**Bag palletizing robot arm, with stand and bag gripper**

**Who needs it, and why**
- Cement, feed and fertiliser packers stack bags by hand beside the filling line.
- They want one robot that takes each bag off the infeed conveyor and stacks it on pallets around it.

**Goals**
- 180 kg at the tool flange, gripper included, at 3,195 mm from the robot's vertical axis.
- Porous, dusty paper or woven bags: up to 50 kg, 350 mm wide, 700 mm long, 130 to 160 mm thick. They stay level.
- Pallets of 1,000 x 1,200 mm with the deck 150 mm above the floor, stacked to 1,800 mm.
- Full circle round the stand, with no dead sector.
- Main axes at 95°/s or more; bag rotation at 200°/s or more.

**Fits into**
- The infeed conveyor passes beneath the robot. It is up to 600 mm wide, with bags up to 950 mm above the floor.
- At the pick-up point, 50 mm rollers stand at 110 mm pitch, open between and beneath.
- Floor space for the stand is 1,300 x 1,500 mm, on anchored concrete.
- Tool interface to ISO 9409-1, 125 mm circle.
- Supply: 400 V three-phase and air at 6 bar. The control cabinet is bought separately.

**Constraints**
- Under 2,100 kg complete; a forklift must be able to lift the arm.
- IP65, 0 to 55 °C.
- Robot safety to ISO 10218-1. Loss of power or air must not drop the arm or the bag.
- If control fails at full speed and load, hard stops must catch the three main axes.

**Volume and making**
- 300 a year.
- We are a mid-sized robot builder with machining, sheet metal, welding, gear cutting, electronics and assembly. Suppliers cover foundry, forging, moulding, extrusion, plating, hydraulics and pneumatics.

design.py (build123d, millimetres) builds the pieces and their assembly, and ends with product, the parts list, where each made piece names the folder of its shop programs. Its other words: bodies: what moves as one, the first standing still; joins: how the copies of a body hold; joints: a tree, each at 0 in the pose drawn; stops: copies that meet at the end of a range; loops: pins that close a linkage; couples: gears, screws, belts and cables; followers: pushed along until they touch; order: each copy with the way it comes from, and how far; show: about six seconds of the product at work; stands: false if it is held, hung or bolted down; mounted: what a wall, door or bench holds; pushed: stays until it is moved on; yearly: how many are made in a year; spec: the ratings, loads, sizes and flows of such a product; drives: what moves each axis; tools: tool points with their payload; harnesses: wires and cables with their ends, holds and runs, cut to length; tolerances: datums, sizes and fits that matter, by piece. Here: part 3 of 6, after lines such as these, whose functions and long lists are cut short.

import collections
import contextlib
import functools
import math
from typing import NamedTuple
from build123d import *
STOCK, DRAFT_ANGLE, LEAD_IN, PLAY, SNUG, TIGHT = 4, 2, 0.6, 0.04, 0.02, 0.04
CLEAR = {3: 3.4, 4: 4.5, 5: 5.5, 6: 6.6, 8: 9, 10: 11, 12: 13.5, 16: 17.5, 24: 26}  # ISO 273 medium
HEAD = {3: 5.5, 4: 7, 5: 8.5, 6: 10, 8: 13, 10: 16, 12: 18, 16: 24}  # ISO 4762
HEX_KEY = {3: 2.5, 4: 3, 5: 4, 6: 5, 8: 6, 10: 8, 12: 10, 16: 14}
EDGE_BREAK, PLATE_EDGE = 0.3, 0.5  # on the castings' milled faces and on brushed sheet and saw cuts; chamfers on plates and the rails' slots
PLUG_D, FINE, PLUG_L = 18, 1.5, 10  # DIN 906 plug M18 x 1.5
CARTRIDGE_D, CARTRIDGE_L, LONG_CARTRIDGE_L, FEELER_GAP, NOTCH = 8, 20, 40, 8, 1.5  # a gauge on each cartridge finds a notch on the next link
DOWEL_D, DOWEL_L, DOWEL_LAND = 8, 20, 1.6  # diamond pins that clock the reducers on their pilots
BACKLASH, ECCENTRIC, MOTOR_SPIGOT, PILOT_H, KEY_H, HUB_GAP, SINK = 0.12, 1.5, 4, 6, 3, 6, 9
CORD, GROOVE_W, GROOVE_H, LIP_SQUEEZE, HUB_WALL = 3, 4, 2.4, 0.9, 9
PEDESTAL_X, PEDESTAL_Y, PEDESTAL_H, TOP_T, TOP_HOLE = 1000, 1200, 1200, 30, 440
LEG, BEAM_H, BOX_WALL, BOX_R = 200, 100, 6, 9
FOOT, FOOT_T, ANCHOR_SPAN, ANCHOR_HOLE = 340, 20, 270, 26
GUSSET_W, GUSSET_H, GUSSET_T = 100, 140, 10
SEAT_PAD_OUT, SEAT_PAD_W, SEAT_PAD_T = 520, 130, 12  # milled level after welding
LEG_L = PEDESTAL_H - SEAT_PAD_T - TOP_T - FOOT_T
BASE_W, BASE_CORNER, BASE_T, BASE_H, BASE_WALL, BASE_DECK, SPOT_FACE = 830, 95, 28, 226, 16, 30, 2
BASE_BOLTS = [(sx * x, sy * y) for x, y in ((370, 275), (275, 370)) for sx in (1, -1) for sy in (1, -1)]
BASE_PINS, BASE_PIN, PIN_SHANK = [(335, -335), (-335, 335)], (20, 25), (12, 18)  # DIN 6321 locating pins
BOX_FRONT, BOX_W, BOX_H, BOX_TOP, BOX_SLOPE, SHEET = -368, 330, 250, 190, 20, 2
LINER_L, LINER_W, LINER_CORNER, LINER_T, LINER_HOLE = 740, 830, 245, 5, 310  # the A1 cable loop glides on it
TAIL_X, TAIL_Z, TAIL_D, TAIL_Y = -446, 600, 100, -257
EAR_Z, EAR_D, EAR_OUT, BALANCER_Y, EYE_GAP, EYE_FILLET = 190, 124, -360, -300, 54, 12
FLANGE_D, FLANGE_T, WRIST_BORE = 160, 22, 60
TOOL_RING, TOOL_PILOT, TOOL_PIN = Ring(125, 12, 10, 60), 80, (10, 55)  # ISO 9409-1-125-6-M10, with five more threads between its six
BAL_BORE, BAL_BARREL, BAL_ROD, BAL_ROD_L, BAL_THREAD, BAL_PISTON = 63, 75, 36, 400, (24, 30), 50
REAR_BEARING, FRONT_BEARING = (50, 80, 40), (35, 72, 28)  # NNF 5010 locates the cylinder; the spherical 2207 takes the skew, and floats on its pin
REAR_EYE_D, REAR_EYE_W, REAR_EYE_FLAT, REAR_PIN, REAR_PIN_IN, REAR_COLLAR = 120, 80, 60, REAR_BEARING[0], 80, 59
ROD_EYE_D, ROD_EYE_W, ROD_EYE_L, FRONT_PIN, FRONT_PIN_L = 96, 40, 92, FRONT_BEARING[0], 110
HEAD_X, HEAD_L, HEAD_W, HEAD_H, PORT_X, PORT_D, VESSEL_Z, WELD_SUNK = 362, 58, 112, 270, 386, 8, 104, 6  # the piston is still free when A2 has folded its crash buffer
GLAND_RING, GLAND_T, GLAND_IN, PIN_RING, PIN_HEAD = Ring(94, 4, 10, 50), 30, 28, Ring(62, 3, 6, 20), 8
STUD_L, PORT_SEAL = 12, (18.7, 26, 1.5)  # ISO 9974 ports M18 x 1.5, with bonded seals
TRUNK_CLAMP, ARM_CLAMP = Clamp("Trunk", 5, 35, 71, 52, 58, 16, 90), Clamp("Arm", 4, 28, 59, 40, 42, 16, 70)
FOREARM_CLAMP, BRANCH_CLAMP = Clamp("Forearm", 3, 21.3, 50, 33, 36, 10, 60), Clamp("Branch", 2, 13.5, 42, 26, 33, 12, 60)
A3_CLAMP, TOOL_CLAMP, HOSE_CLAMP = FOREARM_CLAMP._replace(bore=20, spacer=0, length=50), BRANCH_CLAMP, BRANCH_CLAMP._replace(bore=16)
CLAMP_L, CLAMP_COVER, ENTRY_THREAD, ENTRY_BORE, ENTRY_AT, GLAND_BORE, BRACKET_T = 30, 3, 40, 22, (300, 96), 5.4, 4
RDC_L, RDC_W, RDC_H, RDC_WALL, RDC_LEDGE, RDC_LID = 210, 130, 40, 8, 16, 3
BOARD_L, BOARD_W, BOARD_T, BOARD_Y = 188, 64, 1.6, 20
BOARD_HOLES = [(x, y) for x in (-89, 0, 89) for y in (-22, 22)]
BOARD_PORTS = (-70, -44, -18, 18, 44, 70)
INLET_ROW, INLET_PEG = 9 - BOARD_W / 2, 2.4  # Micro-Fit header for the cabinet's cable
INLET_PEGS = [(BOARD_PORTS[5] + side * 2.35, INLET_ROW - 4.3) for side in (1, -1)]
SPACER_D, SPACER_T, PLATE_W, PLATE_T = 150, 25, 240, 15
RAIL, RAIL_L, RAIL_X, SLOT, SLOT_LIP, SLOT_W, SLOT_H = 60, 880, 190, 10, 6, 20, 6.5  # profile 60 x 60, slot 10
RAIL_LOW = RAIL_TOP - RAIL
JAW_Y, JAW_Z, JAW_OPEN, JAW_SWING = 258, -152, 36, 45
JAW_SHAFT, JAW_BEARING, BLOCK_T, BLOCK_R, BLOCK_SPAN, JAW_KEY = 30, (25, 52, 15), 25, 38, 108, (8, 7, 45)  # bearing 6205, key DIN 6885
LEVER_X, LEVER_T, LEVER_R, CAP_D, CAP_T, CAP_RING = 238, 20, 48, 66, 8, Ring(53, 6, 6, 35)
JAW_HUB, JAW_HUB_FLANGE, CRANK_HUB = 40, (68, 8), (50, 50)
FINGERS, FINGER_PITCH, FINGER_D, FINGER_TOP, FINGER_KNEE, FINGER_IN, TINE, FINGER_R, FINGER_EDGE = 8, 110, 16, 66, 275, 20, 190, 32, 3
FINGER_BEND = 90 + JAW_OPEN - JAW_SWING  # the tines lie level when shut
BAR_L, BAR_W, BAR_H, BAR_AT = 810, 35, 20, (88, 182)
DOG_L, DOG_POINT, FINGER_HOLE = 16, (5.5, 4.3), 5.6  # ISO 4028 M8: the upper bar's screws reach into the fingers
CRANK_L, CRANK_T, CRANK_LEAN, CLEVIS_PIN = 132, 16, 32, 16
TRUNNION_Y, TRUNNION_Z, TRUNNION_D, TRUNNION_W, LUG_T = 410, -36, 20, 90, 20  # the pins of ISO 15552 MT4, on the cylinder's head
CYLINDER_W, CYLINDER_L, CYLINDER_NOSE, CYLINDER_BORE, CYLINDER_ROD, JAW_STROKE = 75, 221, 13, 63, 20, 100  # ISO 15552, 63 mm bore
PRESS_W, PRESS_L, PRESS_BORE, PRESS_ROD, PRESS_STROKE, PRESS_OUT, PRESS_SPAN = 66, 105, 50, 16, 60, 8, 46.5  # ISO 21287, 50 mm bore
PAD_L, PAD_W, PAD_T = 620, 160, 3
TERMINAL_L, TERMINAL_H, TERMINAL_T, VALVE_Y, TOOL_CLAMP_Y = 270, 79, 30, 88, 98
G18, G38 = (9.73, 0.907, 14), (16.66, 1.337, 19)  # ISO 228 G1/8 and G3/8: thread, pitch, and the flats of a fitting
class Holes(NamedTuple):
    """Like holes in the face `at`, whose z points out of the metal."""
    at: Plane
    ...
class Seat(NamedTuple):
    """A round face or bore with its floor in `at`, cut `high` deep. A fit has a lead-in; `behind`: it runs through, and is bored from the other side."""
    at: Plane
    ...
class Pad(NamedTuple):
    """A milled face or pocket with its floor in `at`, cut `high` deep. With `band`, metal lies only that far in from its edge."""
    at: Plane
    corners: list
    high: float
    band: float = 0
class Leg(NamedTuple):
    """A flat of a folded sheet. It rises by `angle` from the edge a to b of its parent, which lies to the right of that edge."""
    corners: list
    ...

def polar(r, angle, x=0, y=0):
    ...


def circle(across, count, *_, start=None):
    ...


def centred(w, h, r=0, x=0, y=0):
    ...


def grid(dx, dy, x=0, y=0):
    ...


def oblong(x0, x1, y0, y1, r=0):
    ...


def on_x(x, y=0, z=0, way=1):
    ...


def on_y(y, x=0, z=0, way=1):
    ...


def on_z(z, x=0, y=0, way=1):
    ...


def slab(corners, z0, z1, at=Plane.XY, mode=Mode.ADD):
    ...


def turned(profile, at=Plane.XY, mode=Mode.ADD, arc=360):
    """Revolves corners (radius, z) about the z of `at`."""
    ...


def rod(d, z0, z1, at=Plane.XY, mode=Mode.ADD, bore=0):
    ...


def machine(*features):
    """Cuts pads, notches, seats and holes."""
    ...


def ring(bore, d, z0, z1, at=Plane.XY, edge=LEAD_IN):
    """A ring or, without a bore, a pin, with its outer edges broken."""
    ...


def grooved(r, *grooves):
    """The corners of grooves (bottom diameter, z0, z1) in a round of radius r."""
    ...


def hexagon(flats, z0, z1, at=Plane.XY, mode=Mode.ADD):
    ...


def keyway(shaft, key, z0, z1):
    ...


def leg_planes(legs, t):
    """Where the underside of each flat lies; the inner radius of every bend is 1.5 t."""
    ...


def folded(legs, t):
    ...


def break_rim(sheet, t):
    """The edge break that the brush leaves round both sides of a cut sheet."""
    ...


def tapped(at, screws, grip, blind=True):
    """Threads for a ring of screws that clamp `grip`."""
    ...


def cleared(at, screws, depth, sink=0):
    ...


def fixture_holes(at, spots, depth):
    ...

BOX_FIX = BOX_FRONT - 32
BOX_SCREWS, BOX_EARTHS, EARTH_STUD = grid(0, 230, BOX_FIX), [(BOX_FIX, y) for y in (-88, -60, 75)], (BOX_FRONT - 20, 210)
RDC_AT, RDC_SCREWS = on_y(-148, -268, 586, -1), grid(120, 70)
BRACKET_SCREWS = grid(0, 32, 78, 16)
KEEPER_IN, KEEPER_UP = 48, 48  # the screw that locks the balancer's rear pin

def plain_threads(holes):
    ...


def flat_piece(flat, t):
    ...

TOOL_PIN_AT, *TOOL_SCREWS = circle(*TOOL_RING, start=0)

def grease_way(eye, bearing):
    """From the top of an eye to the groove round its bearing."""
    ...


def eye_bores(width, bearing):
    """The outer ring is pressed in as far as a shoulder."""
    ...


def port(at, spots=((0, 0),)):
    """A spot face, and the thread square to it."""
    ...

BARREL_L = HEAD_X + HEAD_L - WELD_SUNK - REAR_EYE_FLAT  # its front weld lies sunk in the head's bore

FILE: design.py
BARREL_PROFILE = [(BAL_BORE / 2, 0), (BAL_BARREL / 2, 0), (BAL_BARREL / 2, BARREL_L - LEAD_IN), (BAL_BARREL / 2 - LEAD_IN, BARREL_L), (BAL_BORE / 2 + 1, BARREL_L), (BAL_BORE / 2, BARREL_L - 3)]
BARREL_PORTS = [Holes(on_x(way * BAL_BARREL / 2, 0, PORT_X - REAR_EYE_FLAT, way), [(0, 0)], PORT_D, 8) for way in (1, -1)]


def make_balancer_barrel():
    with BuildPart() as barrel:
        turned(BARREL_PROFILE)
        machine(*BARREL_PORTS)
    return barrel.part


REAR_EYE_OUTLINE = [(-REAR_EYE_D / 2, -REAR_EYE_D / 2, REAR_EYE_D / 2), (REAR_EYE_FLAT, -REAR_EYE_D / 2, 4), (REAR_EYE_FLAT, REAR_EYE_D / 2, 4), (-REAR_EYE_D / 2, REAR_EYE_D / 2, REAR_EYE_D / 2)]
REAR_EYE_BORES, REAR_GREASE = eye_bores(REAR_EYE_W, REAR_BEARING), grease_way(REAR_EYE_D, REAR_BEARING)
VENT_X, VENT_Y, VENT_D, BREATHER_D = 46, -25, 10, 16  # the room behind the piston breathes downward through a filter: 60 l/min at A2's full speed
BREATHER_AT = on_y(SPOT_FACE - REAR_EYE_D / 2, VENT_X, way=-1)
BREATHER_SEAT = [Seat(BREATHER_AT, 30, SPOT_FACE + 1), Holes(BREATHER_AT, [(0, 0)], BREATHER_D, 13, "tap", True, fine=FINE), Holes(BREATHER_AT, [(0, 0)], VENT_D, REAR_EYE_D / 2 + VENT_Y + 3, blind=True)]
VENT_WAY = Holes(on_x(REAR_EYE_FLAT, VENT_Y), [(0, 0)], VENT_D - 1, REAR_EYE_FLAT - VENT_X, blind=True)


def make_balancer_eye():
    with BuildPart() as eye:
        slab(REAR_EYE_OUTLINE, -REAR_EYE_W / 2, REAR_EYE_W / 2)
        machine(*REAR_EYE_BORES, *REAR_GREASE, *BREATHER_SEAT, VENT_WAY)
    return eye.part


HEAD_OUTLINE = [(x * u, y * v, r) for x, y, order in ((1, -1, 1), (1, 1, -1), (-1, 1, 1), (-1, -1, -1)) for u, v, r in [(44, HEAD_W / 2, 24), (HEAD_H / 2, 24, 8)][::order]]
VESSEL_PORTS, BURST_PORT = port(on_z(SPOT_FACE / 2, way=-1), grid(2 * VESSEL_Z, 0)), port(on_z(HEAD_L - SPOT_FACE / 2, -VESSEL_Z))
END_PORTS = [port(on_x(way * (HEAD_H / 2 - SPOT_FACE), 0, PORT_X - HEAD_X, way)) for way in (1, -1)]

HEAD_REAR = [Seat(on_z(HEAD_L + 3, way=-1), BAL_BARREL + 0.2, HEAD_L + 3), *VESSEL_PORTS, Holes(on_z(0, way=-1), VESSEL_PORTS[0].spots, PORT_D - 2, PORT_X - HEAD_X, blind=True)]
HEAD_FRONT = [tapped(on_z(HEAD_L), GLAND_RING, GLAND_T), *BURST_PORT, Holes(BURST_PORT[0].at, [(0, 0)], PORT_D - 3, HEAD_X + HEAD_L - PORT_X, blind=True)]
HEAD_WAYS = [Holes(face.at, [(0, 0)], PORT_D, (HEAD_H - BAL_BARREL) / 2 - 1) for face, _ in END_PORTS]


def make_balancer_head():
    with BuildPart() as head:
        slab(HEAD_OUTLINE, 0, HEAD_L)
        machine(*HEAD_FRONT, *HEAD_REAR, *END_PORTS[0], *END_PORTS[1], *HEAD_WAYS)
    return head.part


SEAL_W, SEAL_H, WIPER_W, ROD_BUSH, GUIDE_RING, LAND_GAP = 8, 5, 5, (40, 30), (1.5, 10), 0.25  # no steel slides on steel
BACK_UP_T, GLAND_SPIGOT = 1.4, BAL_BORE - PLAY  # ISO 3601-2 groove for an O-ring and a back-up ring on its dry side; ISO 286 H8/f7
GLAND_GROOVE = (BAL_BORE - 2 * GROOVE_H, 16, 16 + GROOVE_W + BACK_UP_T)
SEAL_GROOVE, WIPER_GROOVE = (BAL_ROD + 2 * SEAL_H + 2, -7 - SEAL_W, -7), (BAL_ROD + 2 * SEAL_H, 4 - GLAND_T, 4 - GLAND_T + WIPER_W)


GLAND_PROFILE = [(BAL_ROD / 2 + LAND_GAP, -GLAND_T), (HEAD_W / 2 - 1, -GLAND_T), (HEAD_W / 2, 1 - GLAND_T), (HEAD_W / 2, 0), (GLAND_SPIGOT / 2, 0), *grooved(GLAND_SPIGOT / 2, GLAND_GROOVE),
                 (GLAND_SPIGOT / 2, GLAND_IN - 1), (BAL_BORE / 2 - 1, GLAND_IN), (ROD_BUSH[0] / 2 + LEAD_IN, GLAND_IN), (ROD_BUSH[0] / 2, GLAND_IN - LEAD_IN),
                 (ROD_BUSH[0] / 2, GLAND_IN - ROD_BUSH[1]), (BAL_ROD / 2 + LAND_GAP, GLAND_IN - ROD_BUSH[1]), *grooved(BAL_ROD / 2 + LAND_GAP, WIPER_GROOVE, SEAL_GROOVE)[::-1]]
GLAND_HOLES = cleared(on_z(-GLAND_T, way=-1), GLAND_RING, GLAND_T)


def make_balancer_gland():
    with BuildPart() as gland:
        turned(GLAND_PROFILE)
        machine(GLAND_HOLES)
    return gland.part


def make_back_up_ring():
    with BuildPart() as back_up:
        rod(BAL_BORE, 0, BACK_UP_T, bore=GLAND_GROOVE[0])
        slab([(-2.6, -0.2), (-2, -0.2), (2.6, BACK_UP_T + 0.2), (2, BACK_UP_T + 0.2)], 0, BAL_BORE, Plane.YZ, Mode.SUBTRACT)  # scarf cut
    return back_up.part


ROD_RELIEF = (BAL_THREAD[0] - 4.4, 6)
ROD_END = [(0, -BAL_THREAD[1]), (BAL_THREAD[0] / 2 - 2, -BAL_THREAD[1]), (BAL_THREAD[0] / 2, 2 - BAL_THREAD[1]), (BAL_THREAD[0] / 2, -ROD_RELIEF[1]), (ROD_RELIEF[0] / 2, -ROD_RELIEF[1]),
           (ROD_RELIEF[0] / 2, 0), (BAL_THREAD[0] / 2, 0), (BAL_ROD / 2 - 1, 0), (BAL_ROD / 2, 3)]
ROD_PROFILE = ROD_END + [(r, BAL_ROD_L - z) for r, z in ROD_END[::-1]]


def make_balancer_rod():
    with BuildPart() as piston_rod:
        turned(ROD_PROFILE)
    return piston_rod.part


PISTON_GROOVE = (BAL_BORE - 2 * SEAL_H, (BAL_PISTON - SEAL_W) / 2, (BAL_PISTON + SEAL_W) / 2)
GUIDE_GROOVES = [(BAL_BORE - 2 * GUIDE_RING[0], z, z + GUIDE_RING[1]) for z in (5, BAL_PISTON - 5 - GUIDE_RING[1])]
PISTON_PROFILE = [(0, 0), (BAL_BORE / 2 - 1, 0), (BAL_BORE / 2 - LAND_GAP, 1), *grooved(BAL_BORE / 2 - LAND_GAP, GUIDE_GROOVES[0], PISTON_GROOVE, GUIDE_GROOVES[1]),
                  (BAL_BORE / 2 - LAND_GAP, BAL_PISTON - 1), (BAL_BORE / 2 - 1, BAL_PISTON), (0, BAL_PISTON)]
PISTON_THREAD = Holes(on_z(BAL_PISTON), [(0, 0)], BAL_THREAD[0], BAL_THREAD[1] + 5, "tap", True)  # blind, so that no oil passes the seal by


def make_balancer_piston():
    with BuildPart() as piston:
        turned(PISTON_PROFILE)
        machine(PISTON_THREAD)
    return piston.part


@functools.cache
def make_guide_band():
    with BuildPart() as band:
        rod(BAL_BORE - 2 * PLAY, 0, GUIDE_RING[1] - 0.2, bore=GUIDE_GROOVES[0][0])
        slab(oblong(0, BAL_BORE, -1, 1), 0, GUIDE_RING[1], mode=Mode.SUBTRACT)  # a strip, wound into the groove
    return band.part


ROD_EYE_OUTLINE = [(-ROD_EYE_L, -22, 3), (-12, -ROD_EYE_D / 2, 40), (ROD_EYE_D / 2, -ROD_EYE_D / 2, ROD_EYE_D / 2), (ROD_EYE_D / 2, ROD_EYE_D / 2, ROD_EYE_D / 2), (-12, ROD_EYE_D / 2, 40), (-ROD_EYE_L, 22, 3)]
ROD_EYE_BORES, ROD_GREASE = eye_bores(ROD_EYE_W, FRONT_BEARING), grease_way(ROD_EYE_D, FRONT_BEARING)
ROD_EYE_THREAD = Holes(on_x(-ROD_EYE_L, way=-1), [(0, 0)], BAL_THREAD[0], BAL_THREAD[1] + 6, "tap", True)


def make_balancer_rod_eye():
    with BuildPart() as eye:
        slab(ROD_EYE_OUTLINE, -ROD_EYE_W / 2, ROD_EYE_W / 2)
        machine(*ROD_EYE_BORES, ROD_EYE_THREAD, *ROD_GREASE)
    return eye.part


def pin_profile(d, length, head):
    return [(0, -PIN_HEAD), (head / 2 - 1, -PIN_HEAD), (head / 2, 1 - PIN_HEAD), (head / 2, 0), (d / 2, 0), (d / 2, length - 3), (d / 2 - 1, length), (0, length)]


REAR_SPACER_L = TAIL_Y - BALANCER_Y - REAR_BEARING[2] / 2
REAR_PIN_OUT = REAR_BEARING[2] + REAR_SPACER_L
REAR_PIN_PROFILE, FRONT_PIN_PROFILE = pin_profile(REAR_PIN - SNUG, REAR_PIN_OUT + REAR_PIN_IN - 2, REAR_COLLAR), pin_profile(FRONT_PIN - SNUG, FRONT_PIN_L, PIN_RING.across + 16)  # ISO 286 g6
REAR_SPACER_PROFILE = oblong(REAR_PIN / 2 + 0.1, REAR_COLLAR / 2, 0, REAR_SPACER_L)
KEEPER_THREAD = Holes(on_y(-REAR_PIN / 2, 0, REAR_PIN_OUT + KEEPER_IN, -1), [(0, 0)], 10, 20, "tap", True)
PULLER_THREAD = Holes(on_z(-PIN_HEAD, way=-1), [(0, 0)], 16, 24, "tap", True)
FRONT_PIN_HOLES = cleared(on_z(-PIN_HEAD, way=-1), PIN_RING, PIN_HEAD)


def make_balancer_rear_pin():
    with BuildPart() as pin:
        turned(REAR_PIN_PROFILE)
        machine(PULLER_THREAD, KEEPER_THREAD)
    return pin.part


def make_balancer_spacer():
    with BuildPart() as spacer:
        turned(REAR_SPACER_PROFILE)
    return spacer.part


def make_balancer_front_pin():
    with BuildPart() as pin:
        turned(FRONT_PIN_PROFILE)
        machine(FRONT_PIN_HOLES)
    return pin.part


@functools.cache
def make_accumulator():
    with BuildPart() as vessel:
        turned([(0, 14), (63, 14, 54), (63, 158, 54), (0, 158)])
        hexagon(32, 0, 18)
        rod(26, 154, 168)
        rod(PLUG_D, -STUD_L, 0)
        turned([(0, -STUD_L), (4, -STUD_L), (4, 21), (55, 21, 48), (55, 150, 48), (0, 150)], mode=Mode.SUBTRACT)
    return vessel.part


def make_port_fitting(d, high):
    """The gauge, the filling coupling, or the holder of the bursting disc."""
    with BuildPart() as fitting:
        rod(PLUG_D, -STUD_L, 0)
        hexagon(24, 0, 8)
        ring(0, d, 7, high, edge=2)
    return fitting.part


def make_breather():
    with BuildPart() as breather:
        rod(BREATHER_D, -10, 0)
        hexagon(22, 0, 8)
        ring(0, 46, 7, 42, edge=3)
        rod(VENT_D, -10, 14, mode=Mode.SUBTRACT)
        rod(40, 11, 38, mode=Mode.SUBTRACT)  # without its pleated element
        machine(Holes(on_z(42), circle(28, 6), 6, 5))
    return breather.part


@functools.cache
def make_grease_nipple():
    with BuildPart() as nipple:
        turned([(0, -5.5), (3, -5.5), (3, 3), (2.2, 6), (3.25, 7.5), (2, 10.5), (0, 10.5)])
        hexagon(7, 0, 3)
    return nipple.part


# ---------------------------------------------------------------- standard parts

@functools.cache
def make_cap_screw(d, length):
    with BuildPart() as screw:
        turned([(0, -length), (d / 2 - 0.5, -length), (d / 2, 0.5 - length), (d / 2, 0), (HEAD[d] / 2, 0), (HEAD[d] / 2, 0.9 * d), (0.44 * HEAD[d], d), (0, d)])
        hexagon(HEX_KEY[d], 0.45 * d, d, mode=Mode.SUBTRACT)
    return screw.part


@functools.cache
def make_button_screw(d, length):
    with BuildPart() as screw:
        turned([(0, -length), (d / 2, -length), (d / 2, 0), (0.875 * d, 0), (0.875 * d, 0.1 * d), (0.55 * d, 0.55 * d, 0.3 * d), (0, 0.55 * d)])
        hexagon(0.625 * d, 0.2 * d, d, mode=Mode.SUBTRACT)
    return screw.part


@functools.cache
def make_hex_bolt(d, length):
    with BuildPart() as bolt:
        hexagon(1.5 * d, 0, 0.625 * d)
        ring(0, d, -length, 1)
    return bolt.part


@functools.cache
def make_set_screw(d, length):
    with BuildPart() as screw:
        ring(0, d, -length, 0)
        hexagon(d / 2, -0.4 * length, 0, mode=Mode.SUBTRACT)
    return screw.part


@functools.cache
def make_sleeve(bore, d, length):
    """A washer, bush or plain ring."""
    with BuildPart() as sleeve:
        rod(d, 0, length, bore=bore)
    return sleeve.part


def make_circlip(size, way):
    """It reaches outward (1) or inward (-1) from its groove. Without its lugs"""
    groove, t, width = size
    bore, d = sorted((groove, groove + 2 * way * width))
    with BuildPart() as clip:
        rod(d, 0, t, bore=bore)
        slab(centred(d, d / (5 + 2 * way), 0, d / 2), 0, t, mode=Mode.SUBTRACT)
    return clip.part


def make_dowel(d, length):
    with BuildPart() as pin:
        ring(0, d, 0, length, edge=1)
    return pin.part


@functools.cache
def make_dowel_pin():
    """The upper half bears on two lands along y, and leaves its distance from the pilot free."""
    r, land = DOWEL_D / 2, DOWEL_LAND / 2
    with BuildPart() as pin:
        ring(0, DOWEL_D - SNUG, DOWEL_L / 2 - 2, DOWEL_L, edge=1)
        slab([(side * x, side * y) for side in (1, -1) for x, y in ((land, -r), (r - 1, 0), (land, r))], 0, DOWEL_L, mode=Mode.INTERSECT)
        ring(0, DOWEL_D + 0.012, 0, DOWEL_L / 2, edge=1)  # ISO 286 m6
    return pin.part


def make_locating_pin(flatted=False):
    (d, high), (shank, deep) = BASE_PIN, PIN_SHANK
    with BuildPart() as pin:
        turned([(0, 0), ((d - PLAY) / 2, 0), ((d - PLAY) / 2, high - 6), (d / 2 - 1.6, high), (0, high)])
        if flatted:
            slab([(0.65 * d, 0), (0, 0.4 * d), (-0.65 * d, 0), (0, -0.4 * d)], 0, high, mode=Mode.INTERSECT)
        ring(0, shank + SNUG, -deep, 2)  # ISO 286 n6
    return pin.part


def make_bearing_ring(size, outer):
    bore, d, width = size
    race = bore + 0.32 * (d - bore)
    return make_sleeve(race + 0.1, d, width) if outer else make_sleeve(bore, race, width)


def make_grooved_ring(size, outer):
    bore, d, width = size
    race = bore + 0.32 * (d - bore) + 0.1 * outer
    rib = (race + 0.3 * (d - bore), width / 4 - 0.05 * outer, 3 * width / 4 + 0.05 * outer)
    back = (d if outer else bore) / 2
    with BuildPart() as bearing_ring:
        turned([(back, 0), (race / 2, 0), *grooved(race / 2, rib), (race / 2, width), (back, width)])
    return bearing_ring.part


@functools.cache
def make_o_ring(bore):
    with BuildPart() as o_ring:
        Torus((bore + CORD) / 2, CORD / 2)
    return o_ring.part


@functools.cache
def make_zeroing_cartridge(length):
    with BuildPart() as cartridge:
        ring(0, CARTRIDGE_D, -length, 1)
        ring(0, 3, 1 - FEELER_GAP - length, 0, edge=1)  # its spring keeps the feeler clear until the gauge pushes it in
        hexagon(15, 0, 4)
        ring(0, 14, 3, 10, edge=1)
    return cartridge.part


def clamp_holes(clamp, t):
    return Holes(on_z(t), grid(0, clamp.span), CLEAR[6], t)


@functools.cache
def make_clamp_half(clamp):
    """The cable runs along x. The halves are drawn shut, without the gap that their screws close"""
    r, x = clamp.bore / 2, CLAMP_L / 2
    with BuildPart() as half:
        slab(centred(CLAMP_L, clamp.width, 3), 0, clamp.high / 2)
        turned([(0, -x), (r + 3, -x), (r, 8 - x), (r, x - 8), (r + 3, x), (0, x)], on_x(0, 0, clamp.high / 2), Mode.SUBTRACT)
        machine(clamp_holes(clamp, clamp.high / 2))
    return half.part


@functools.cache
def make_clamp_plate(clamp, t, corner=0):
    with BuildPart() as plate:
        slab(centred(CLAMP_L, clamp.width, corner), 0, t)
        machine(clamp_holes(clamp, t))
    return plate.part


def make_trunk_clamp_spacer():
    return make_clamp_plate(TRUNK_CLAMP, TRUNK_CLAMP.spacer)


def make_arm_clamp_spacer():
    return make_clamp_plate(ARM_CLAMP, ARM_CLAMP.spacer)


def make_forearm_clamp_spacer():
    return make_clamp_plate(FOREARM_CLAMP, FOREARM_CLAMP.spacer)


def make_branch_clamp_spacer():
    return make_clamp_plate(BRANCH_CLAMP, BRANCH_CLAMP.spacer)


@functools.cache
def make_gland(thread, bore, flats, length, shank=8):  # drawn before its cap squeezes the seal
    with BuildPart() as gland:
        rod(thread, -shank, 0)
        hexagon(flats, 0, 4)
        turned([(0, 4), (flats / 2, 4), (flats / 2, length, 3), (0, length)])
        rod(bore, -shank, length, mode=Mode.SUBTRACT)
    return gland.part


@functools.cache
def make_nut(d, flats, high):
    with BuildPart() as nut:
        hexagon(flats, 0, high)
        rod(d, 0, high, mode=Mode.SUBTRACT)
    return nut.part


@functools.cache
def make_lock_nut(d, flats, high, top):
    with BuildPart() as nut:
        hexagon(flats, 0, high)
        turned([(0, high), (0.47 * flats, high), (0.4 * flats, top), (0, top)])
        rod(d, 0, top, mode=Mode.SUBTRACT)
    return nut.part


CLINCH_HOLE = 6.4


@functools.cache
def make_clinch_nut():
    with BuildPart() as nut:
        rod(8.7, 0, 2, bore=5)
        rod(CLINCH_HOLE, -0.9, 0, bore=5)
    return nut.part


# ---------------------------------------------------------------- pedestal

def box_section(w, h, length):
    with BuildPart() as tube:
        slab(centred(w, h, BOX_R), 0, length)
        slab(centred(w - 2 * BOX_WALL, h - 2 * BOX_WALL, BOX_R - BOX_WALL), 0, length, mode=Mode.SUBTRACT)
    return tube.part


@functools.cache
def make_pedestal_leg():
    return box_section(LEG, LEG, LEG_L)


@functools.cache
def make_pedestal_cross_beam():
    return box_section(LEG, BEAM_H, PEDESTAL_Y - 2 * LEG)


@functools.cache
def make_pedestal_side_beam():
    return box_section(LEG, BEAM_H, PEDESTAL_X - 2 * LEG)


LINER_SCREWS = [*grid(LINER_L - 24, 0), *grid(0, LINER_W - 24)]  # under the base's rim
LINER = Leg([(sx * x, sy * y, 20) for sx, sy in ((1, 1), (-1, 1), (-1, -1), (1, -1)) for x, y in [(LINER_L / 2, LINER_W / 2 - LINER_CORNER), (LINER_L / 2 - LINER_CORNER, LINER_W / 2)][::sx * sy]],
            [*[(x, y, CLEAR[6]) for x, y in LINER_SCREWS], (0, 0, LINER_HOLE)])
TOP_PLATE = Leg(centred(PEDESTAL_X + 10, PEDESTAL_Y + 10, 12), [(0, 0, TOP_HOLE)])
TOP_HOLES = [Holes(on_z(TOP_T), BASE_BOLTS, 24, TOP_T, "tap"), Holes(on_z(TOP_T), BASE_PINS, PIN_SHANK[0], PIN_SHANK[1] - SEAT_PAD_T + 2, "ream", True),
             Holes(on_z(TOP_T), LINER_SCREWS, 5, 12, "tap", True)]
SEAT_PAD = Leg([(SEAT_PAD_OUT - back, side * half, 12) for side in (-1, 1) for back, half in [(0, 67), (70, 137), (SEAT_PAD_W, 137)][::side]],  # x runs out along the base's diagonal
               [(*polar(y, 45, *polar(x, -45)), CLEAR[24] + 2) for x, y in BASE_BOLTS if min(x, y) > 0])
SEAT_PAD_HOLE = Holes(on_z(SEAT_PAD_T), [(math.hypot(*BASE_PINS[0]), 0)], PIN_SHANK[0], SEAT_PAD_T, "ream")
FOOT_PLATE = Leg(centred(FOOT, FOOT, 20), [(x, y, ANCHOR_HOLE) for x, y in [*grid(ANCHOR_SPAN, ANCHOR_SPAN), (0, 0)]])
FOOT_FIXTURE = fixture_holes(on_z(FOOT_T), grid(LEG - 40, LEG - 40), FOOT_T)  # inside the leg
GUSSET = Leg([(0, 0), (GUSSET_W, 0), (GUSSET_W, 8), (8, GUSSET_H), (0, GUSSET_H)])


@functools.cache
def make_pedestal_pad():
    with BuildPart() as pad:
        folded([SEAT_PAD], SEAT_PAD_T)
        machine(SEAT_PAD_HOLE)
    return pad.part


def make_cable_liner():
    return flat_piece(LINER, LINER_T)


def make_pedestal_top():
    with BuildPart() as top:
        folded([TOP_PLATE], TOP_T)
        chamfer(top.edges().filter_by(Plane.XY), PLATE_EDGE)
        machine(*TOP_HOLES)
    return top.part


@functools.cache
def make_pedestal_foot():
    with BuildPart() as foot:
        folded([FOOT_PLATE], FOOT_T)
        chamfer([edge for face in foot.faces().filter_by(Plane.XY) for edge in face.outer_wire().edges()], PLATE_EDGE)
        machine(FOOT_FIXTURE)
    return foot.part


@functools.cache
def make_pedestal_gusset():
    with BuildPart() as gusset:
        folded([GUSSET], GUSSET_T)
    return gusset.part


# ---------------------------------------------------------------- electrical boxes

# Tray, front and hood are seam-welded all round into one box, which a lid on a gasket shuts
BEND = 2.5 * SHEET  # outer radius of a fold
WALL_H = BOX_H - BEND
BOX_FOOT = BOX_TOP + WALL_H * math.tan(math.radians(BOX_SLOPE))
FOLD_BACK = 1.5 * SHEET * math.tan(math.radians(45 - BOX_SLOPE / 2))
HOOD_TOP, SLOPE_L = BOX_TOP - FOLD_BACK, BOX_H / math.cos(math.radians(BOX_SLOPE)) - FOLD_BACK


def tray_legs():
    """The floor and two sides, whose edges lie against the hood. x = 0 is the front."""
    y, toe = BOX_W / 2 - BEND, BOX_FOOT + (BEND - SHEET) * math.tan(math.radians(BOX_SLOPE))
    screws = {8: BOX_SCREWS, 6: grid(0, TRUNK_CLAMP.span, BOX_FIX), 5: BOX_EARTHS}
    legs = [Leg([(0, -y), (0, y), (-BOX_FOOT, y), (-toe, y - SHEET), (-toe, SHEET - y), (-BOX_FOOT, -y)], [(u - BOX_FRONT, v, CLEAR[d]) for d, spots in screws.items() for u, v in spots])]
    for side in (1, -1):
        corners = [(BOX_FOOT - back if side > 0 else back, *rest) for back, *rest in ((0, 0), (0, WALL_H), (BOX_TOP, WALL_H, 1.5 * SHEET), (BOX_FOOT, 0))]
        legs.append(Leg(corners, [], 0, *[(-BOX_FOOT, side * y), (0, side * y)][::side], 90))
    return legs


TRAY, HOOD_AT = tray_legs(), Pos(0, 0, BOX_H + SHEET) * Rot(0, 180, 0)
POWER_PORT, POWER_WINDOW, POWER_SCREWS = (BOX_W / 2, 178), (112, 36), (130, 32)  # cut-out of a size 24 B heavy-duty connector
PANEL_PORTS = [(BOX_W / 2 + x, 110) for x in (-50, 0, 50)]  # data, air, tool
PANEL_THREAD, PANEL_SHANK, HOOD_EARTH = 16, 12, (BOX_W / 2 + 115, 110)
TRUNK_GLAND, TRUNK_GLAND_AT = 63, (0, SHEET + TRUNK_CLAMP.centre)
TRAY_FRONT = Leg([(-BOX_W / 2, 0, BEND), (BOX_W / 2, 0, BEND), (BOX_W / 2, BOX_H + SHEET, 1), (-BOX_W / 2, BOX_H + SHEET, 1)], [(*TRUNK_GLAND_AT, TRUNK_GLAND + 0.4)])
LID_X, LID_T, BOX_GASKET, BOX_GASKET_SHUT = 93, 3, 3, 2
LID_OUTLINE, HATCH = centred(182, BOX_W - 4, 8, LID_X), centred(140, BOX_W - 46, 8, LID_X)
LID_SCREWS = [*grid(164, 100, LID_X), *grid(164, BOX_W - 22, LID_X), *grid(0, BOX_W - 22, LID_X)]
LID_FLAT = Leg(LID_OUTLINE, [(x, y, CLEAR[5]) for x, y in LID_SCREWS])
BOX_GASKET_FLAT = Leg(LID_OUTLINE, [*LID_FLAT.holes, HATCH])
HOOD = [Leg(oblong(0, HOOD_TOP, -BOX_W / 2, BOX_W / 2), [*[(x, y, CLINCH_HOLE) for x, y in LID_SCREWS], HATCH]),
        Leg([(0, 0), (BOX_W, 0), (BOX_W, SLOPE_L, 3), (0, SLOPE_L, 3)],
            [centred(*POWER_WINDOW, 3, *POWER_PORT), *[(x, y, CLEAR[4]) for x, y in grid(*POWER_SCREWS, *POWER_PORT)], *[(x, y, PANEL_THREAD + 0.4) for x, y in PANEL_PORTS], (*HOOD_EARTH, CLEAR[5])],
            0, (HOOD_TOP, BOX_W / 2), (HOOD_TOP, -BOX_W / 2), 90 - BOX_SLOPE)]
PANEL = HOOD_AT * leg_planes(HOOD, SHEET)[1].location  # outside of the sloping panel, z inward


def make_connector_tray():
    with BuildPart() as tray:
        folded(TRAY, SHEET)
    return tray.part


def make_connector_tray_front():
    with BuildPart() as front:
        folded([TRAY_FRONT], SHEET)
    return front.part


def make_connector_lid():
    with BuildPart() as lid:
        folded([LID_FLAT], LID_T)
        break_rim(lid, LID_T)
    return lid.part


def make_connector_gasket():
    return flat_piece(BOX_GASKET_FLAT, BOX_GASKET)


def make_connector_hood():
    with BuildPart() as hood:
        folded(HOOD, SHEET)
        break_rim(hood, SHEET)
    return hood.part


def make_power_socket():
    """z = 0 lies on the panel, and z points out."""
    with BuildPart() as socket:
        slab(centred(POWER_SCREWS[0] + 12, POWER_SCREWS[1] + 13, 4), 0, 5)
        slab(centred(POWER_WINDOW[0] + 6, POWER_WINDOW[1] + 7, 5), 0, 28)
        slab(centred(POWER_WINDOW[0] - 4, POWER_WINDOW[1] - 2, 3), -12, 0)
        slab(centred(POWER_WINDOW[0] - 2, POWER_WINDOW[1] - 1, 3), 14, 28, mode=Mode.SUBTRACT)
        machine(Holes(on_z(5), grid(*POWER_SCREWS), CLEAR[4], 5))
    return socket.part


BRACKET_BEND = 2.5 * BRACKET_T
BRACKET_RISE = 32
BRACKET = [Leg([(0, -52), (36, -8, 5), (36, 46, 5), (0, 52)], [(x - TRUNK_CLAMP.centre - BRACKET_BEND, y, CLEAR[8]) for x, y in BRACKET_SCREWS]),
           Leg([(0, 0), (104, 0), (104, 36, 5), (0, 36, 5)], [(x, y, CLEAR[6]) for x, y in grid(TRUNK_CLAMP.span, 0, 52, BRACKET_RISE - BRACKET_BEND)], 0, (0, -52), (0, 52), 90)]


def make_clamp_bracket():
    with BuildPart() as bracket:
        folded(BRACKET, BRACKET_T)
    return bracket.part


RDC_OUTLINE, RDC_GASKET, RDC_GLAND_Z = centred(RDC_L, RDC_W, 8), 1, 24
RDC_ROOM = centred(RDC_L - 2 * RDC_WALL, RDC_W - 2 * RDC_WALL, 11)
RDC_LID_SCREWS = grid(RDC_L - 13, RDC_W - 13)
RDC_INSIDE = [Pad(on_z(RDC_LEDGE), RDC_ROOM, RDC_H - RDC_LEDGE), *[Pad(on_z(5), oblong(x0, x1, RDC_WALL - RDC_W / 2, RDC_W / 2 - RDC_WALL, 11), RDC_LEDGE - 5) for x0, x1 in ((-84, -5), (5, 84))],
              Holes(on_z(5), RDC_SCREWS, CLEAR[6], 5), Holes(on_z(RDC_LEDGE), [(x, y + BOARD_Y) for x, y in BOARD_HOLES], 3, 8, "tap", True), Holes(on_z(RDC_H), RDC_LID_SCREWS, 4, 10, "tap", True)]
RDC_GLANDS = Holes(on_y(-RDC_W / 2, 0, RDC_GLAND_Z, -1), [(x, 0) for x in BOARD_PORTS], 12, RDC_WALL, "tap", fine=FINE)
RDC_LID_FLAT = Leg(RDC_OUTLINE, [(x, y, CLEAR[4]) for x, y in RDC_LID_SCREWS])
RDC_GASKET_FLAT = Leg(RDC_OUTLINE, [*RDC_LID_FLAT.holes, RDC_ROOM])
BOARD_R = 8


def make_converter_box():
    with BuildPart() as box:
        slab(RDC_OUTLINE, 0, RDC_H)
        machine(*RDC_INSIDE, RDC_GLANDS)
    return box.part


def make_converter_lid():
    with BuildPart() as lid:
        folded([RDC_LID_FLAT], RDC_LID)
    return lid.part


def make_converter_gasket():
    with BuildPart() as gasket:
        folded([RDC_GASKET_FLAT], RDC_GASKET)
    return gasket.part


def make_resolver_board():
    with BuildPart() as board:
        slab(centred(BOARD_L, BOARD_W, BOARD_R), 0, BOARD_T)
        machine(Holes(on_z(BOARD_T), BOARD_HOLES, 3.2, BOARD_T), Holes(on_z(BOARD_T), INLET_PEGS, INLET_PEG, BOARD_T))
    return board.part


# ---------------------------------------------------------------- gripper

SPACER_PROFILE = [(WRIST_BORE / 2 + 2, -SPACER_T - PILOT_H), (TOOL_PILOT / 2 - 1, -SPACER_T - PILOT_H), (TOOL_PILOT / 2 - PLAY / 2, 1 - SPACER_T - PILOT_H), (TOOL_PILOT / 2 - PLAY / 2, -SPACER_T),
                  (SPACER_D / 2, -SPACER_T), (SPACER_D / 2, 0), (TOOL_PILOT / 2 - PLAY / 2, 0), (TOOL_PILOT / 2 - PLAY / 2, PILOT_H - 1), (TOOL_PILOT / 2 - 1, PILOT_H), (WRIST_BORE / 2, PILOT_H),
                  (WRIST_BORE / 2, 2 - SPACER_T - PILOT_H)]
SPACER_HOLES = [Holes(Plane.XY, TOOL_SCREWS, CLEAR[TOOL_RING.thread], SPACER_T), Holes(Plane.XY, [TOOL_PIN_AT], TOOL_PIN[0] + 0.1, SPACER_T)]


def make_gripper_adapter():
    with BuildPart() as adapter:
        turned(SPACER_PROFILE)
        machine(*SPACER_HOLES)
    return adapter.part


PLATE_SCREWS = [(x, y) for x in (-RAIL_X, RAIL_X) for y in (-96, -32, 32, 96)]
PLATE_FLAT = Leg(centred(2 * RAIL_X + RAIL, PLATE_W, 12), [(0, 0, TOOL_PILOT - 6), *[centred(66, 170, 20, x) for x in (-121, 121)]])
PLATE_HOLES = [Holes(on_z(PLATE_T), PLATE_SCREWS, CLEAR[8], PLATE_T), Seat(on_z(-0.5), TOOL_PILOT, PLATE_T + 0.5, fit=True), Holes(on_z(PLATE_T), TOOL_SCREWS, CLEAR[TOOL_RING.thread], PLATE_T),
               Holes(on_z(PLATE_T), [TOOL_PIN_AT], TOOL_PIN[0] + 0.1, 9, blind=True),
               Holes(on_z(PLATE_T), [*grid(TOOL_CLAMP.span, 0, 0, TOOL_CLAMP_Y), *grid(0, HOSE_CLAMP.span, 0, -TOOL_CLAMP_Y)], 6, PLATE_T, "tap")]


def make_gripper_plate():
    with BuildPart() as plate:
        folded([PLATE_FLAT], PLATE_T)
        chamfer(plate.edges().filter_by(Plane.XY), PLATE_EDGE)
        machine(*PLATE_HOLES)
    return plate.part


def rail_outline():
    h, lip, floor = RAIL / 2, RAIL / 2 - SLOT_LIP, RAIL / 2 - SLOT_LIP - SLOT_H
    slot = [(h, SLOT / 2 + PLATE_EDGE), (h - PLATE_EDGE, SLOT / 2), (lip, SLOT / 2), (lip, SLOT_W / 2), (floor, SLOT_W / 2)]
    side = [(h, 2 - h), *[(u, -v) for u, v in slot], *slot[::-1], (h, h - 2)]
    return [polar(v, a + 90, *polar(u, a)) for a in (0, 90, 180, 270) for u, v in side]


RAIL_VOIDS = [[polar(v, a + 90, *polar(14.5, a)) for a in (0, 90, 180, 270) for v in (-8, 8)], *[centred(14, 14, 0, x, y) for x, y in grid(41, 41)]]


@functools.cache
def make_gripper_rail():
    with BuildPart() as rail:
        slab(rail_outline(), -RAIL_L / 2, RAIL_L / 2)
        for void in RAIL_VOIDS:
            slab(void, -RAIL_L / 2, RAIL_L / 2, mode=Mode.SUBTRACT)
        chamfer(rail.edges().filter_by(Plane.XY), EDGE_BREAK)
    return rail.part


SLOT_NUT_T, SLOT_NUT_NOSE = 5.5, 5


@functools.cache
def make_slot_nut():
    """z = 0 lies under the slot's lips; the slot runs along y."""
    with BuildPart() as nut:
        slab(centred(SLOT_W - 0.6, 20), -SLOT_NUT_T, 0)
        slab(centred(SLOT - 0.4, 20), 0, SLOT_NUT_NOSE)
        rod(8, -SLOT_NUT_T, SLOT_NUT_NOSE, mode=Mode.SUBTRACT)
    return nut.part


TIE_MOUNT_H, TIE_MOUNT_Y = 7, 290


@functools.cache
def make_tie_mount():
    """A clip for the rail's slot, which runs along y; z = 0 lies on the rail."""
    with BuildPart() as mount:
        slab(centred(14, 16, 2), 0, TIE_MOUNT_H)
        slab(oblong(-3, 3, 2, TIE_MOUNT_H - 2), -8, 8, Plane.YZ, Mode.SUBTRACT)
        rod(SLOT - 0.4, -SLOT_LIP, 0)
        slab(centred(14, SLOT - 0.4, 2), -SLOT_LIP - 3, -SLOT_LIP)
    return mount.part


BLOCK_DROP = RAIL_LOW - JAW_Z
BLOCK_OUTLINE = [(side * u, v, r) for side in (1, -1) for u, v, r in
                 [(BLOCK_R - 2, -BLOCK_R + 2, BLOCK_R - 3), (BLOCK_R - 2, BLOCK_DROP - PLATE_T, 10.5), (BLOCK_SPAN / 2 + 12, BLOCK_DROP - PLATE_T, 3), (BLOCK_SPAN / 2 + 12, BLOCK_DROP, 1)][::side]]
BLOCK_BORES = [Seat(on_z(BLOCK_T / 2 - JAW_BEARING[2]), JAW_BEARING[1], JAW_BEARING[2], fit=True), Seat(on_z(-BLOCK_T / 2 - 1), JAW_BEARING[1] - 8, BLOCK_T + 1 - JAW_BEARING[2])]
BLOCK_HOLES = Holes(on_y(BLOCK_DROP), grid(BLOCK_SPAN, 0), CLEAR[8], PLATE_T)


@functools.cache
def make_bearing_block():
    with BuildPart() as block:
        slab(BLOCK_OUTLINE, -BLOCK_T / 2, BLOCK_T / 2)
        machine(*BLOCK_BORES, BLOCK_HOLES)
    return block.part


SHAFT_SHOULDER, SHAFT_END = RAIL_X + BLOCK_T / 2 - JAW_BEARING[2], LEVER_X + LEVER_T - 1
JOURNAL = JAW_BEARING[0] + 0.014  # ISO 286 m6
SHAFT_HALF = [(JAW_SHAFT / 2, SHAFT_SHOULDER - 0.5), (JAW_SHAFT / 2 - 0.5, SHAFT_SHOULDER), (JOURNAL / 2, SHAFT_SHOULDER), (JOURNAL / 2, SHAFT_END - LEAD_IN),
              (JAW_BEARING[0] / 2 - LEAD_IN, SHAFT_END), (0, SHAFT_END)]

SHAFT_PROFILE = [(r, -z) for r, z in SHAFT_HALF[::-1]] + SHAFT_HALF
KEY_SEATS = [on_x(d / 2 + KEY_H - JAW_KEY[1], 0, z) for d, z in ((JAW_BEARING[0], 6 - LEVER_X), (JAW_SHAFT, 0), (JAW_BEARING[0], LEVER_X - 6))]
SHAFT_KEYWAYS = [Pad(at, centred(JAW_KEY[0], JAW_KEY[2], 3.9), JAW_KEY[1] - KEY_H) for at in KEY_SEATS]
SHAFT_THREADS = [Holes(on_z(way * SHAFT_END, way=way), [(0, 0)], 8, 19, "tap", True) for way in (1, -1)]


@functools.cache
def make_jaw_shaft():
    """In the jaw's frame: z along the shaft, x along the fingers' shanks, y outward."""
    with BuildPart() as shaft:
        turned(SHAFT_PROFILE)
        machine(*SHAFT_KEYWAYS, *SHAFT_THREADS)
    return shaft.part


@functools.cache
def make_key():
    with BuildPart() as key:
        slab(centred(JAW_KEY[0], JAW_KEY[2], 3.9), 0, JAW_KEY[1])
    return key.part


HUB_NOSE, HUB_END, HUB_BORE = RAIL_X + BLOCK_T / 2 - LEVER_X, LEVER_T - 0.5, JAW_BEARING[0] + PLAY
JAW_HUB_PROFILE = [(HUB_BORE / 2 + LEAD_IN, HUB_NOSE), (15.5, HUB_NOSE), (15.5, HUB_NOSE + 2), (JAW_HUB / 2, HUB_NOSE + 2), (JAW_HUB / 2, -JAW_HUB_FLANGE[1]),
                   (JAW_HUB_FLANGE[0] / 2, -JAW_HUB_FLANGE[1]), (JAW_HUB_FLANGE[0] / 2, 0), ((JAW_HUB - PLAY) / 2, 0), ((JAW_HUB - PLAY) / 2, HUB_END - LEAD_IN),
                   (JAW_HUB / 2 - LEAD_IN, HUB_END), (HUB_BORE / 2, HUB_END), (HUB_BORE / 2, HUB_NOSE + LEAD_IN)]
JAW_HUB_THREADS = Holes(Plane.XY, circle(*CAP_RING), CAP_RING.thread, JAW_HUB_FLANGE[1], "tap")


@functools.cache
def make_jaw_hub():
    """z = 0 is the lever's seat; the nose bears on the bearing's inner ring."""
    with BuildPart() as hub:
        turned(JAW_HUB_PROFILE)
        machine(JAW_HUB_THREADS)
        keyway(JAW_BEARING[0], JAW_KEY[0], HUB_NOSE, HUB_END)
    return hub.part


BAR_FACE = BAR_W / 2 - FINGER_IN
LEVER_OUTLINE = [(-LEVER_R, -LEVER_R, LEVER_R), (LEVER_R - 6, -LEVER_R, 36), (LEVER_R + 4, BAR_FACE, 11), (BAR_AT[1] + 26, BAR_FACE, 4), (BAR_AT[1] + 26, 20, 8), (104, LEVER_R + 2, 90),
                 (-LEVER_R, LEVER_R, LEVER_R - 1)]
LEVER_BORE = Seat(on_z(-LEVER_T / 2 - 1), JAW_HUB, LEVER_T + 1, fit=True)
LEVER_HOLES = cleared(on_z(LEVER_T / 2), CAP_RING, LEVER_T)
LEVER_BAR_THREADS = Holes(on_y(BAR_FACE, way=-1), [(u, 0) for u in BAR_AT], 8, 18, "tap", True)


@functools.cache
def make_jaw_lever():
    with BuildPart() as lever:
        slab(LEVER_OUTLINE, -LEVER_T / 2, LEVER_T / 2)
        machine(LEVER_BORE, LEVER_HOLES, LEVER_BAR_THREADS)
    return lever.part


CAP_PROFILE = [(CLEAR[8] / 2, 0), (CAP_D / 2, 0), (CAP_D / 2, CAP_T - 1), (CAP_D / 2 - 1, CAP_T), (CLEAR[8] / 2, CAP_T)]
CAP_HOLES = cleared(on_z(CAP_T), CAP_RING, CAP_T)


@functools.cache
def make_hub_cap():
    with BuildPart() as cap:
        turned(CAP_PROFILE)
        machine(CAP_HOLES)
    return cap.part


CRANK_ANGLE = 180 + CRANK_LEAN - JAW_OPEN
CRANK_PIN = polar(CRANK_L, CRANK_ANGLE)
CRANK_OUTLINE = [(*polar(side * v, CRANK_ANGLE + 90, *polar(u, CRANK_ANGLE)), r) for side in (-1, 1) for u, v, r in [(CRANK_L + 17, 16, 15), (CRANK_L - 50, 16, 60), (-34, 43, 33)][::side]]
CRANK_EYE, CRANK_BORE = (0, 0, CRANK_HUB[0] + 0.4), Holes(on_z(CRANK_T / 2), [CRANK_PIN], CLEVIS_PIN + 2, CRANK_T, "ream")
CRANK_HUB_PROFILE = [(JAW_SHAFT / 2 + LEAD_IN, -CRANK_HUB[1] / 2), (CRANK_HUB[0] / 2, -CRANK_HUB[1] / 2), (CRANK_HUB[0] / 2, CRANK_HUB[1] / 2), ((JAW_SHAFT + PLAY) / 2, CRANK_HUB[1] / 2),
                     ((JAW_SHAFT + PLAY) / 2, LEAD_IN - CRANK_HUB[1] / 2)]
CRANK_SET = Holes(on_x(-CRANK_HUB[0] / 2, 0, 18, -1), [(0, 0)], 6, (CRANK_HUB[0] - JAW_SHAFT) / 2 + 1, "tap")


@functools.cache
def make_jaw_crank():
    with BuildPart() as crank:
        slab(CRANK_OUTLINE, -CRANK_T / 2, CRANK_T / 2)
        rod(CRANK_EYE[2], -CRANK_T / 2, CRANK_T / 2, mode=Mode.SUBTRACT)
        machine(CRANK_BORE)
    return crank.part


@functools.cache
def make_crank_hub():
    with BuildPart() as hub:
        turned(CRANK_HUB_PROFILE)
        machine(CRANK_SET)
        keyway(JAW_SHAFT, JAW_KEY[0], -CRANK_HUB[1] / 2, CRANK_HUB[1] / 2)
    return hub.part


FINGER_AT = [FINGER_PITCH * (k - (FINGERS - 1) / 2) for k in range(FINGERS)]
BAR_SCREWS = grid(0, 2 * LEVER_X + LEVER_T)
BAR_HOLES = [Holes(on_x(BAR_H / 2), [(0, z) for z in FINGER_AT], FINGER_D + 0.2, BAR_H), Holes(on_y(-BAR_W / 2, way=-1), BAR_SCREWS, CLEAR[8], BAR_W),
             Holes(on_y(BAR_W / 2), [(0, z) for z in FINGER_AT], 8, (BAR_W - FINGER_D) / 2 + 1.5, "tap")]


@functools.cache
def make_finger_bar():
    with BuildPart() as bar:
        slab(centred(BAR_H, BAR_W), -BAR_L / 2, BAR_L / 2)
        chamfer(bar.edges().filter_by(Plane.XY), EDGE_BREAK)
        machine(*BAR_HOLES)
    return bar.part


@functools.cache
def make_finger():
    with BuildPart() as finger:
        with BuildLine() as path:
            FilletPolyline((FINGER_TOP, 0), (FINGER_KNEE, 0), polar(TINE, -FINGER_BEND, FINGER_KNEE), radius=FINGER_R)
        with BuildSketch(on_x(FINGER_TOP)):
            Circle(FINGER_D / 2)
        sweep(path=path.line)
        chamfer([edge for face in finger.faces().filter_by(GeomType.PLANE) for edge in face.edges()], FINGER_EDGE)
        rod(FINGER_HOLE, -FINGER_D, FINGER_D, on_y(0, BAR_AT[0]), Mode.SUBTRACT)
    return finger.part


@functools.cache
def make_dog_screw():
    with BuildPart() as dog:
        add(make_set_screw(8, DOG_L - DOG_POINT[1]))
        ring(0, DOG_POINT[0], -DOG_L, -10, edge=0.3)
    return dog.part


LUG_X, LUG_SPAN = (TRUNNION_W + LUG_T) / 2 + 0.5, 32
TIE_HOLES = Holes(on_z(PLATE_T), grid(2 * RAIL_X, LUG_SPAN) + grid(2 * LUG_X, LUG_SPAN), CLEAR[8], PLATE_T)


@functools.cache
def make_end_tie():
    with BuildPart() as tie:
        slab(centred(2 * RAIL_X + RAIL, RAIL), 0, PLATE_T)
        chamfer(tie.edges().filter_by(Plane.YZ), EDGE_BREAK)
        machine(TIE_HOLES)
    return tie.part


LUG_H = TRUNNION_Z - RAIL_LOW
LUG_OUTLINE = [(-RAIL / 2, -LUG_H, 1), (RAIL / 2, -LUG_H, 1), (20, 22, 20), (-20, 22, 20)]
LUG_BORE, LUG_THREADS = Holes(on_z(LUG_T / 2), [(0, 0)], TRUNNION_D + 3, LUG_T, "ream"), Holes(on_y(-LUG_H, way=-1), grid(LUG_SPAN, 0), 8, 18, "tap", True)


@functools.cache
def make_trunnion_lug():
    with BuildPart() as lug:
        slab(LUG_OUTLINE, -LUG_T / 2, LUG_T / 2)
        machine(LUG_BORE, LUG_THREADS)
    return lug.part


def crank_pin(closed):
    """y and z of the clevis pin on the left jaw."""
    return polar(CRANK_L, 90 + CRANK_LEAN - closed, JAW_Y, JAW_Z)


def rod_reach(closed):
    return math.dist(crank_pin(closed), (TRUNNION_Y, TRUNNION_Z))


def crank_angle(reach):
    """At the jaw's shaft, between the crank and the trunnion."""
    span = math.dist((JAW_Y, JAW_Z), (TRUNNION_Y, TRUNNION_Z))
    return math.degrees(math.acos((CRANK_L ** 2 + span ** 2 - reach ** 2) / (2 * CRANK_L * span)))


JAW_SHUT = crank_angle(rod_reach(0)) - crank_angle(rod_reach(0) - JAW_STROKE)
PISTON_T, END_CAP, ELBOW_RISE, ELBOW_REACH = 30, 38, 14, 20


def air_ports(at, spots, port=G18):
    return Holes(at, spots, port[0], 8 * port[1], "tap", fine=port[1])


def air_ways(ports, depth):
    return [plain_threads(ports), Holes(ports.at, ports.spots, 5, depth)]


CYLINDER_PORTS = air_ports(on_z(CYLINDER_W / 2), [(CYLINDER_NOSE - 41, 0), (CYLINDER_NOSE - CYLINDER_L + 24, 0)], G38)


@functools.cache
def make_jaw_cylinder():
    """The origin is the trunnion, whose pins lie along y; the rod leaves along x."""
    rear, axis = CYLINDER_NOSE - CYLINDER_L, Plane.YZ
    with BuildPart() as cylinder:
        rod(CYLINDER_W - 3, rear, CYLINDER_NOSE, axis)
        slab(centred(CYLINDER_W, CYLINDER_W, 28), rear, rear + END_CAP, axis)
        slab(centred(CYLINDER_W, CYLINDER_W, 9), CYLINDER_NOSE - END_CAP - 20, CYLINDER_NOSE, axis)
        slab(centred(TRUNNION_W, CYLINDER_W + 6, 9), -13, 13, axis)
        ring(0, TRUNNION_D - 0.06, -TRUNNION_W / 2 - LUG_T, TRUNNION_W / 2 + LUG_T, on_y(0))
        ring(0, 45, 0, CYLINDER_NOSE + 28, axis, 2)
        rod(CYLINDER_BORE, -END_CAP - PISTON_T - JAW_STROKE, -END_CAP, axis, Mode.SUBTRACT)
        rod(CYLINDER_ROD + 0.1, -END_CAP, CYLINDER_NOSE + 28, axis, Mode.SUBTRACT)
        rod(CYLINDER_ROD + 8, rear + 20, 16 - END_CAP, axis, Mode.SUBTRACT)
        machine(*air_ways(CYLINDER_PORTS, CYLINDER_W / 2 - 11))
    return cylinder.part


@functools.cache
def make_air_elbow(port):
    """A push-in elbow; the hose leaves along x."""
    with BuildPart() as elbow:
        rod(port[0], -6 * port[1], 0)
        hexagon(port[2], 0, 6)
        turned([(0, 0), (6.8, 0), (6.8, ELBOW_RISE + 8, 3), (0, ELBOW_RISE + 8)])
        rod(12, 0, ELBOW_REACH, on_x(0, 0, ELBOW_RISE))
        rod(5, -6 * port[1], ELBOW_RISE + 3, mode=Mode.SUBTRACT)
        rod(4, 0, ELBOW_REACH, on_x(0, 0, ELBOW_RISE), Mode.SUBTRACT)
    return elbow.part


@functools.cache
def make_jaw_cylinder_rod():
    pin, axis = rod_reach(0), Plane.YZ
    with BuildPart() as piston:
        rod(CYLINDER_BORE - 0.1, -END_CAP - PISTON_T, -END_CAP, axis)
        rod(CYLINDER_ROD, -END_CAP, pin - 64, axis)
        hexagon(24, pin - 72, pin - 64, axis)
        slab([(pin - 64, -16), (pin + 19, -16, 12), (pin + 19, 16, 12), (pin - 64, 16)], -16, 16, on_y(0))  # ISO 8140 clevis M16
        slab(oblong(pin - 32, pin + 20, -CRANK_T / 2 - 0.5, CRANK_T / 2 + 0.5), -20, 20, mode=Mode.SUBTRACT)
        rod(CLEVIS_PIN + PLAY, -20, 20, on_y(0, pin), Mode.SUBTRACT)
    return piston.part


CLIP_GROOVE, CLIP_D, CLIP_T, CLIP_AT = 12, 23, 1.3, -17.6  # DIN 6799


@functools.cache
def make_clevis_pin():
    with BuildPart() as pin:
        ring(0, CLEVIS_PIN, -21, 17)
        ring(0, 22, 16, 20)
        rod(CLIP_D, CLIP_AT, CLIP_AT + CLIP_T + 0.05, mode=Mode.SUBTRACT, bore=CLIP_GROOVE)
    return pin.part


@functools.cache
def make_clevis_clip():
    with BuildPart() as clip:
        rod(CLIP_D, 0, CLIP_T, bore=CLIP_GROOVE)
        slab(oblong(0, CLIP_D, -5.2, 5.2), 0, CLIP_T, mode=Mode.SUBTRACT)
    return clip.part


SWITCH_L = 120


@functools.cache
def make_cylinder_switch():
    with BuildPart() as switch:
        slab(centred(SWITCH_L, 12, 2), 0, 10)
    return switch.part


MOUNT_SPAN, MOUNT_L, MOUNT_T = 96, 120, 20
MOUNT_HOLES = [Holes(on_z(MOUNT_T), grid(MOUNT_SPAN, 0), CLEAR[8], MOUNT_T), Holes(on_z(MOUNT_T), grid(PRESS_SPAN, PRESS_SPAN), 6, MOUNT_T, "tap")]


@functools.cache
def make_cylinder_mount():
    with BuildPart() as mount:
        slab(centred(MOUNT_L, RAIL), 0, MOUNT_T)
        machine(*MOUNT_HOLES)
    return mount.part


PRESS_HOLES = Holes(on_z(-PRESS_L, way=-1), grid(PRESS_SPAN, PRESS_SPAN), CLEAR[6], PRESS_L, sink=(10.5, 7))
PRESS_PORTS = air_ports(on_x(PRESS_W / 2), [(-14, -15), (-14, 14 - PRESS_L)])


@functools.cache
def make_hold_down_cylinder():
    """It hangs from z = 0."""
    with BuildPart() as cylinder:
        slab(centred(PRESS_W, PRESS_W, 8), -PRESS_L, 0)
        rod(PRESS_BORE, -30 - PRESS_STROKE, -16, mode=Mode.SUBTRACT)
        rod(PRESS_ROD + 0.1, -PRESS_L, -20, mode=Mode.SUBTRACT)
        rod(PRESS_BORE - 10, 8 - PRESS_L, -9, mode=Mode.SUBTRACT)
        machine(PRESS_HOLES, *air_ways(PRESS_PORTS, PRESS_W / 2 - 4))
    return cylinder.part


PRESS_ROD_THREAD = Holes(on_z(-PRESS_L - PRESS_OUT, way=-1), [(0, 0)], 10, 16, "tap")


@functools.cache
def make_hold_down_rod():
    with BuildPart() as piston:
        rod(PRESS_BORE - 0.1, -30, -16)
        rod(PRESS_ROD, -PRESS_L - PRESS_OUT, -20)
        machine(plain_threads(PRESS_ROD_THREAD))
    return piston.part


PAD = [Leg(centred(PAD_L, PAD_W), [(x, y, CLEAR[10]) for x, y in grid(2 * RAIL_X, 0)]),
       *[Leg([(0, 0), (PAD_L, 0), (PAD_L, 22, 8), (0, 22, 8)], [], 0, (-side * PAD_L / 2, side * PAD_W / 2), (side * PAD_L / 2, side * PAD_W / 2), 45) for side in (1, -1)]]


def make_hold_down_plate():
    with BuildPart() as plate:
        folded(PAD, PAD_T)
        break_rim(plate, PAD_T)
    return plate.part


TERMINAL_SCREWS = grid(60, 0)
JAW_PORTS = air_ports(on_y(RAIL / 2, 0, TERMINAL_T / 2), [(x, 0) for x in (60, 110, -60, -110)])
HOLD_DOWN_PORTS = air_ports(on_y(RAIL / 2 - TERMINAL_H, 0, TERMINAL_T / 2, -1), [(x, 0) for x in (120, 90, -120, -90)])
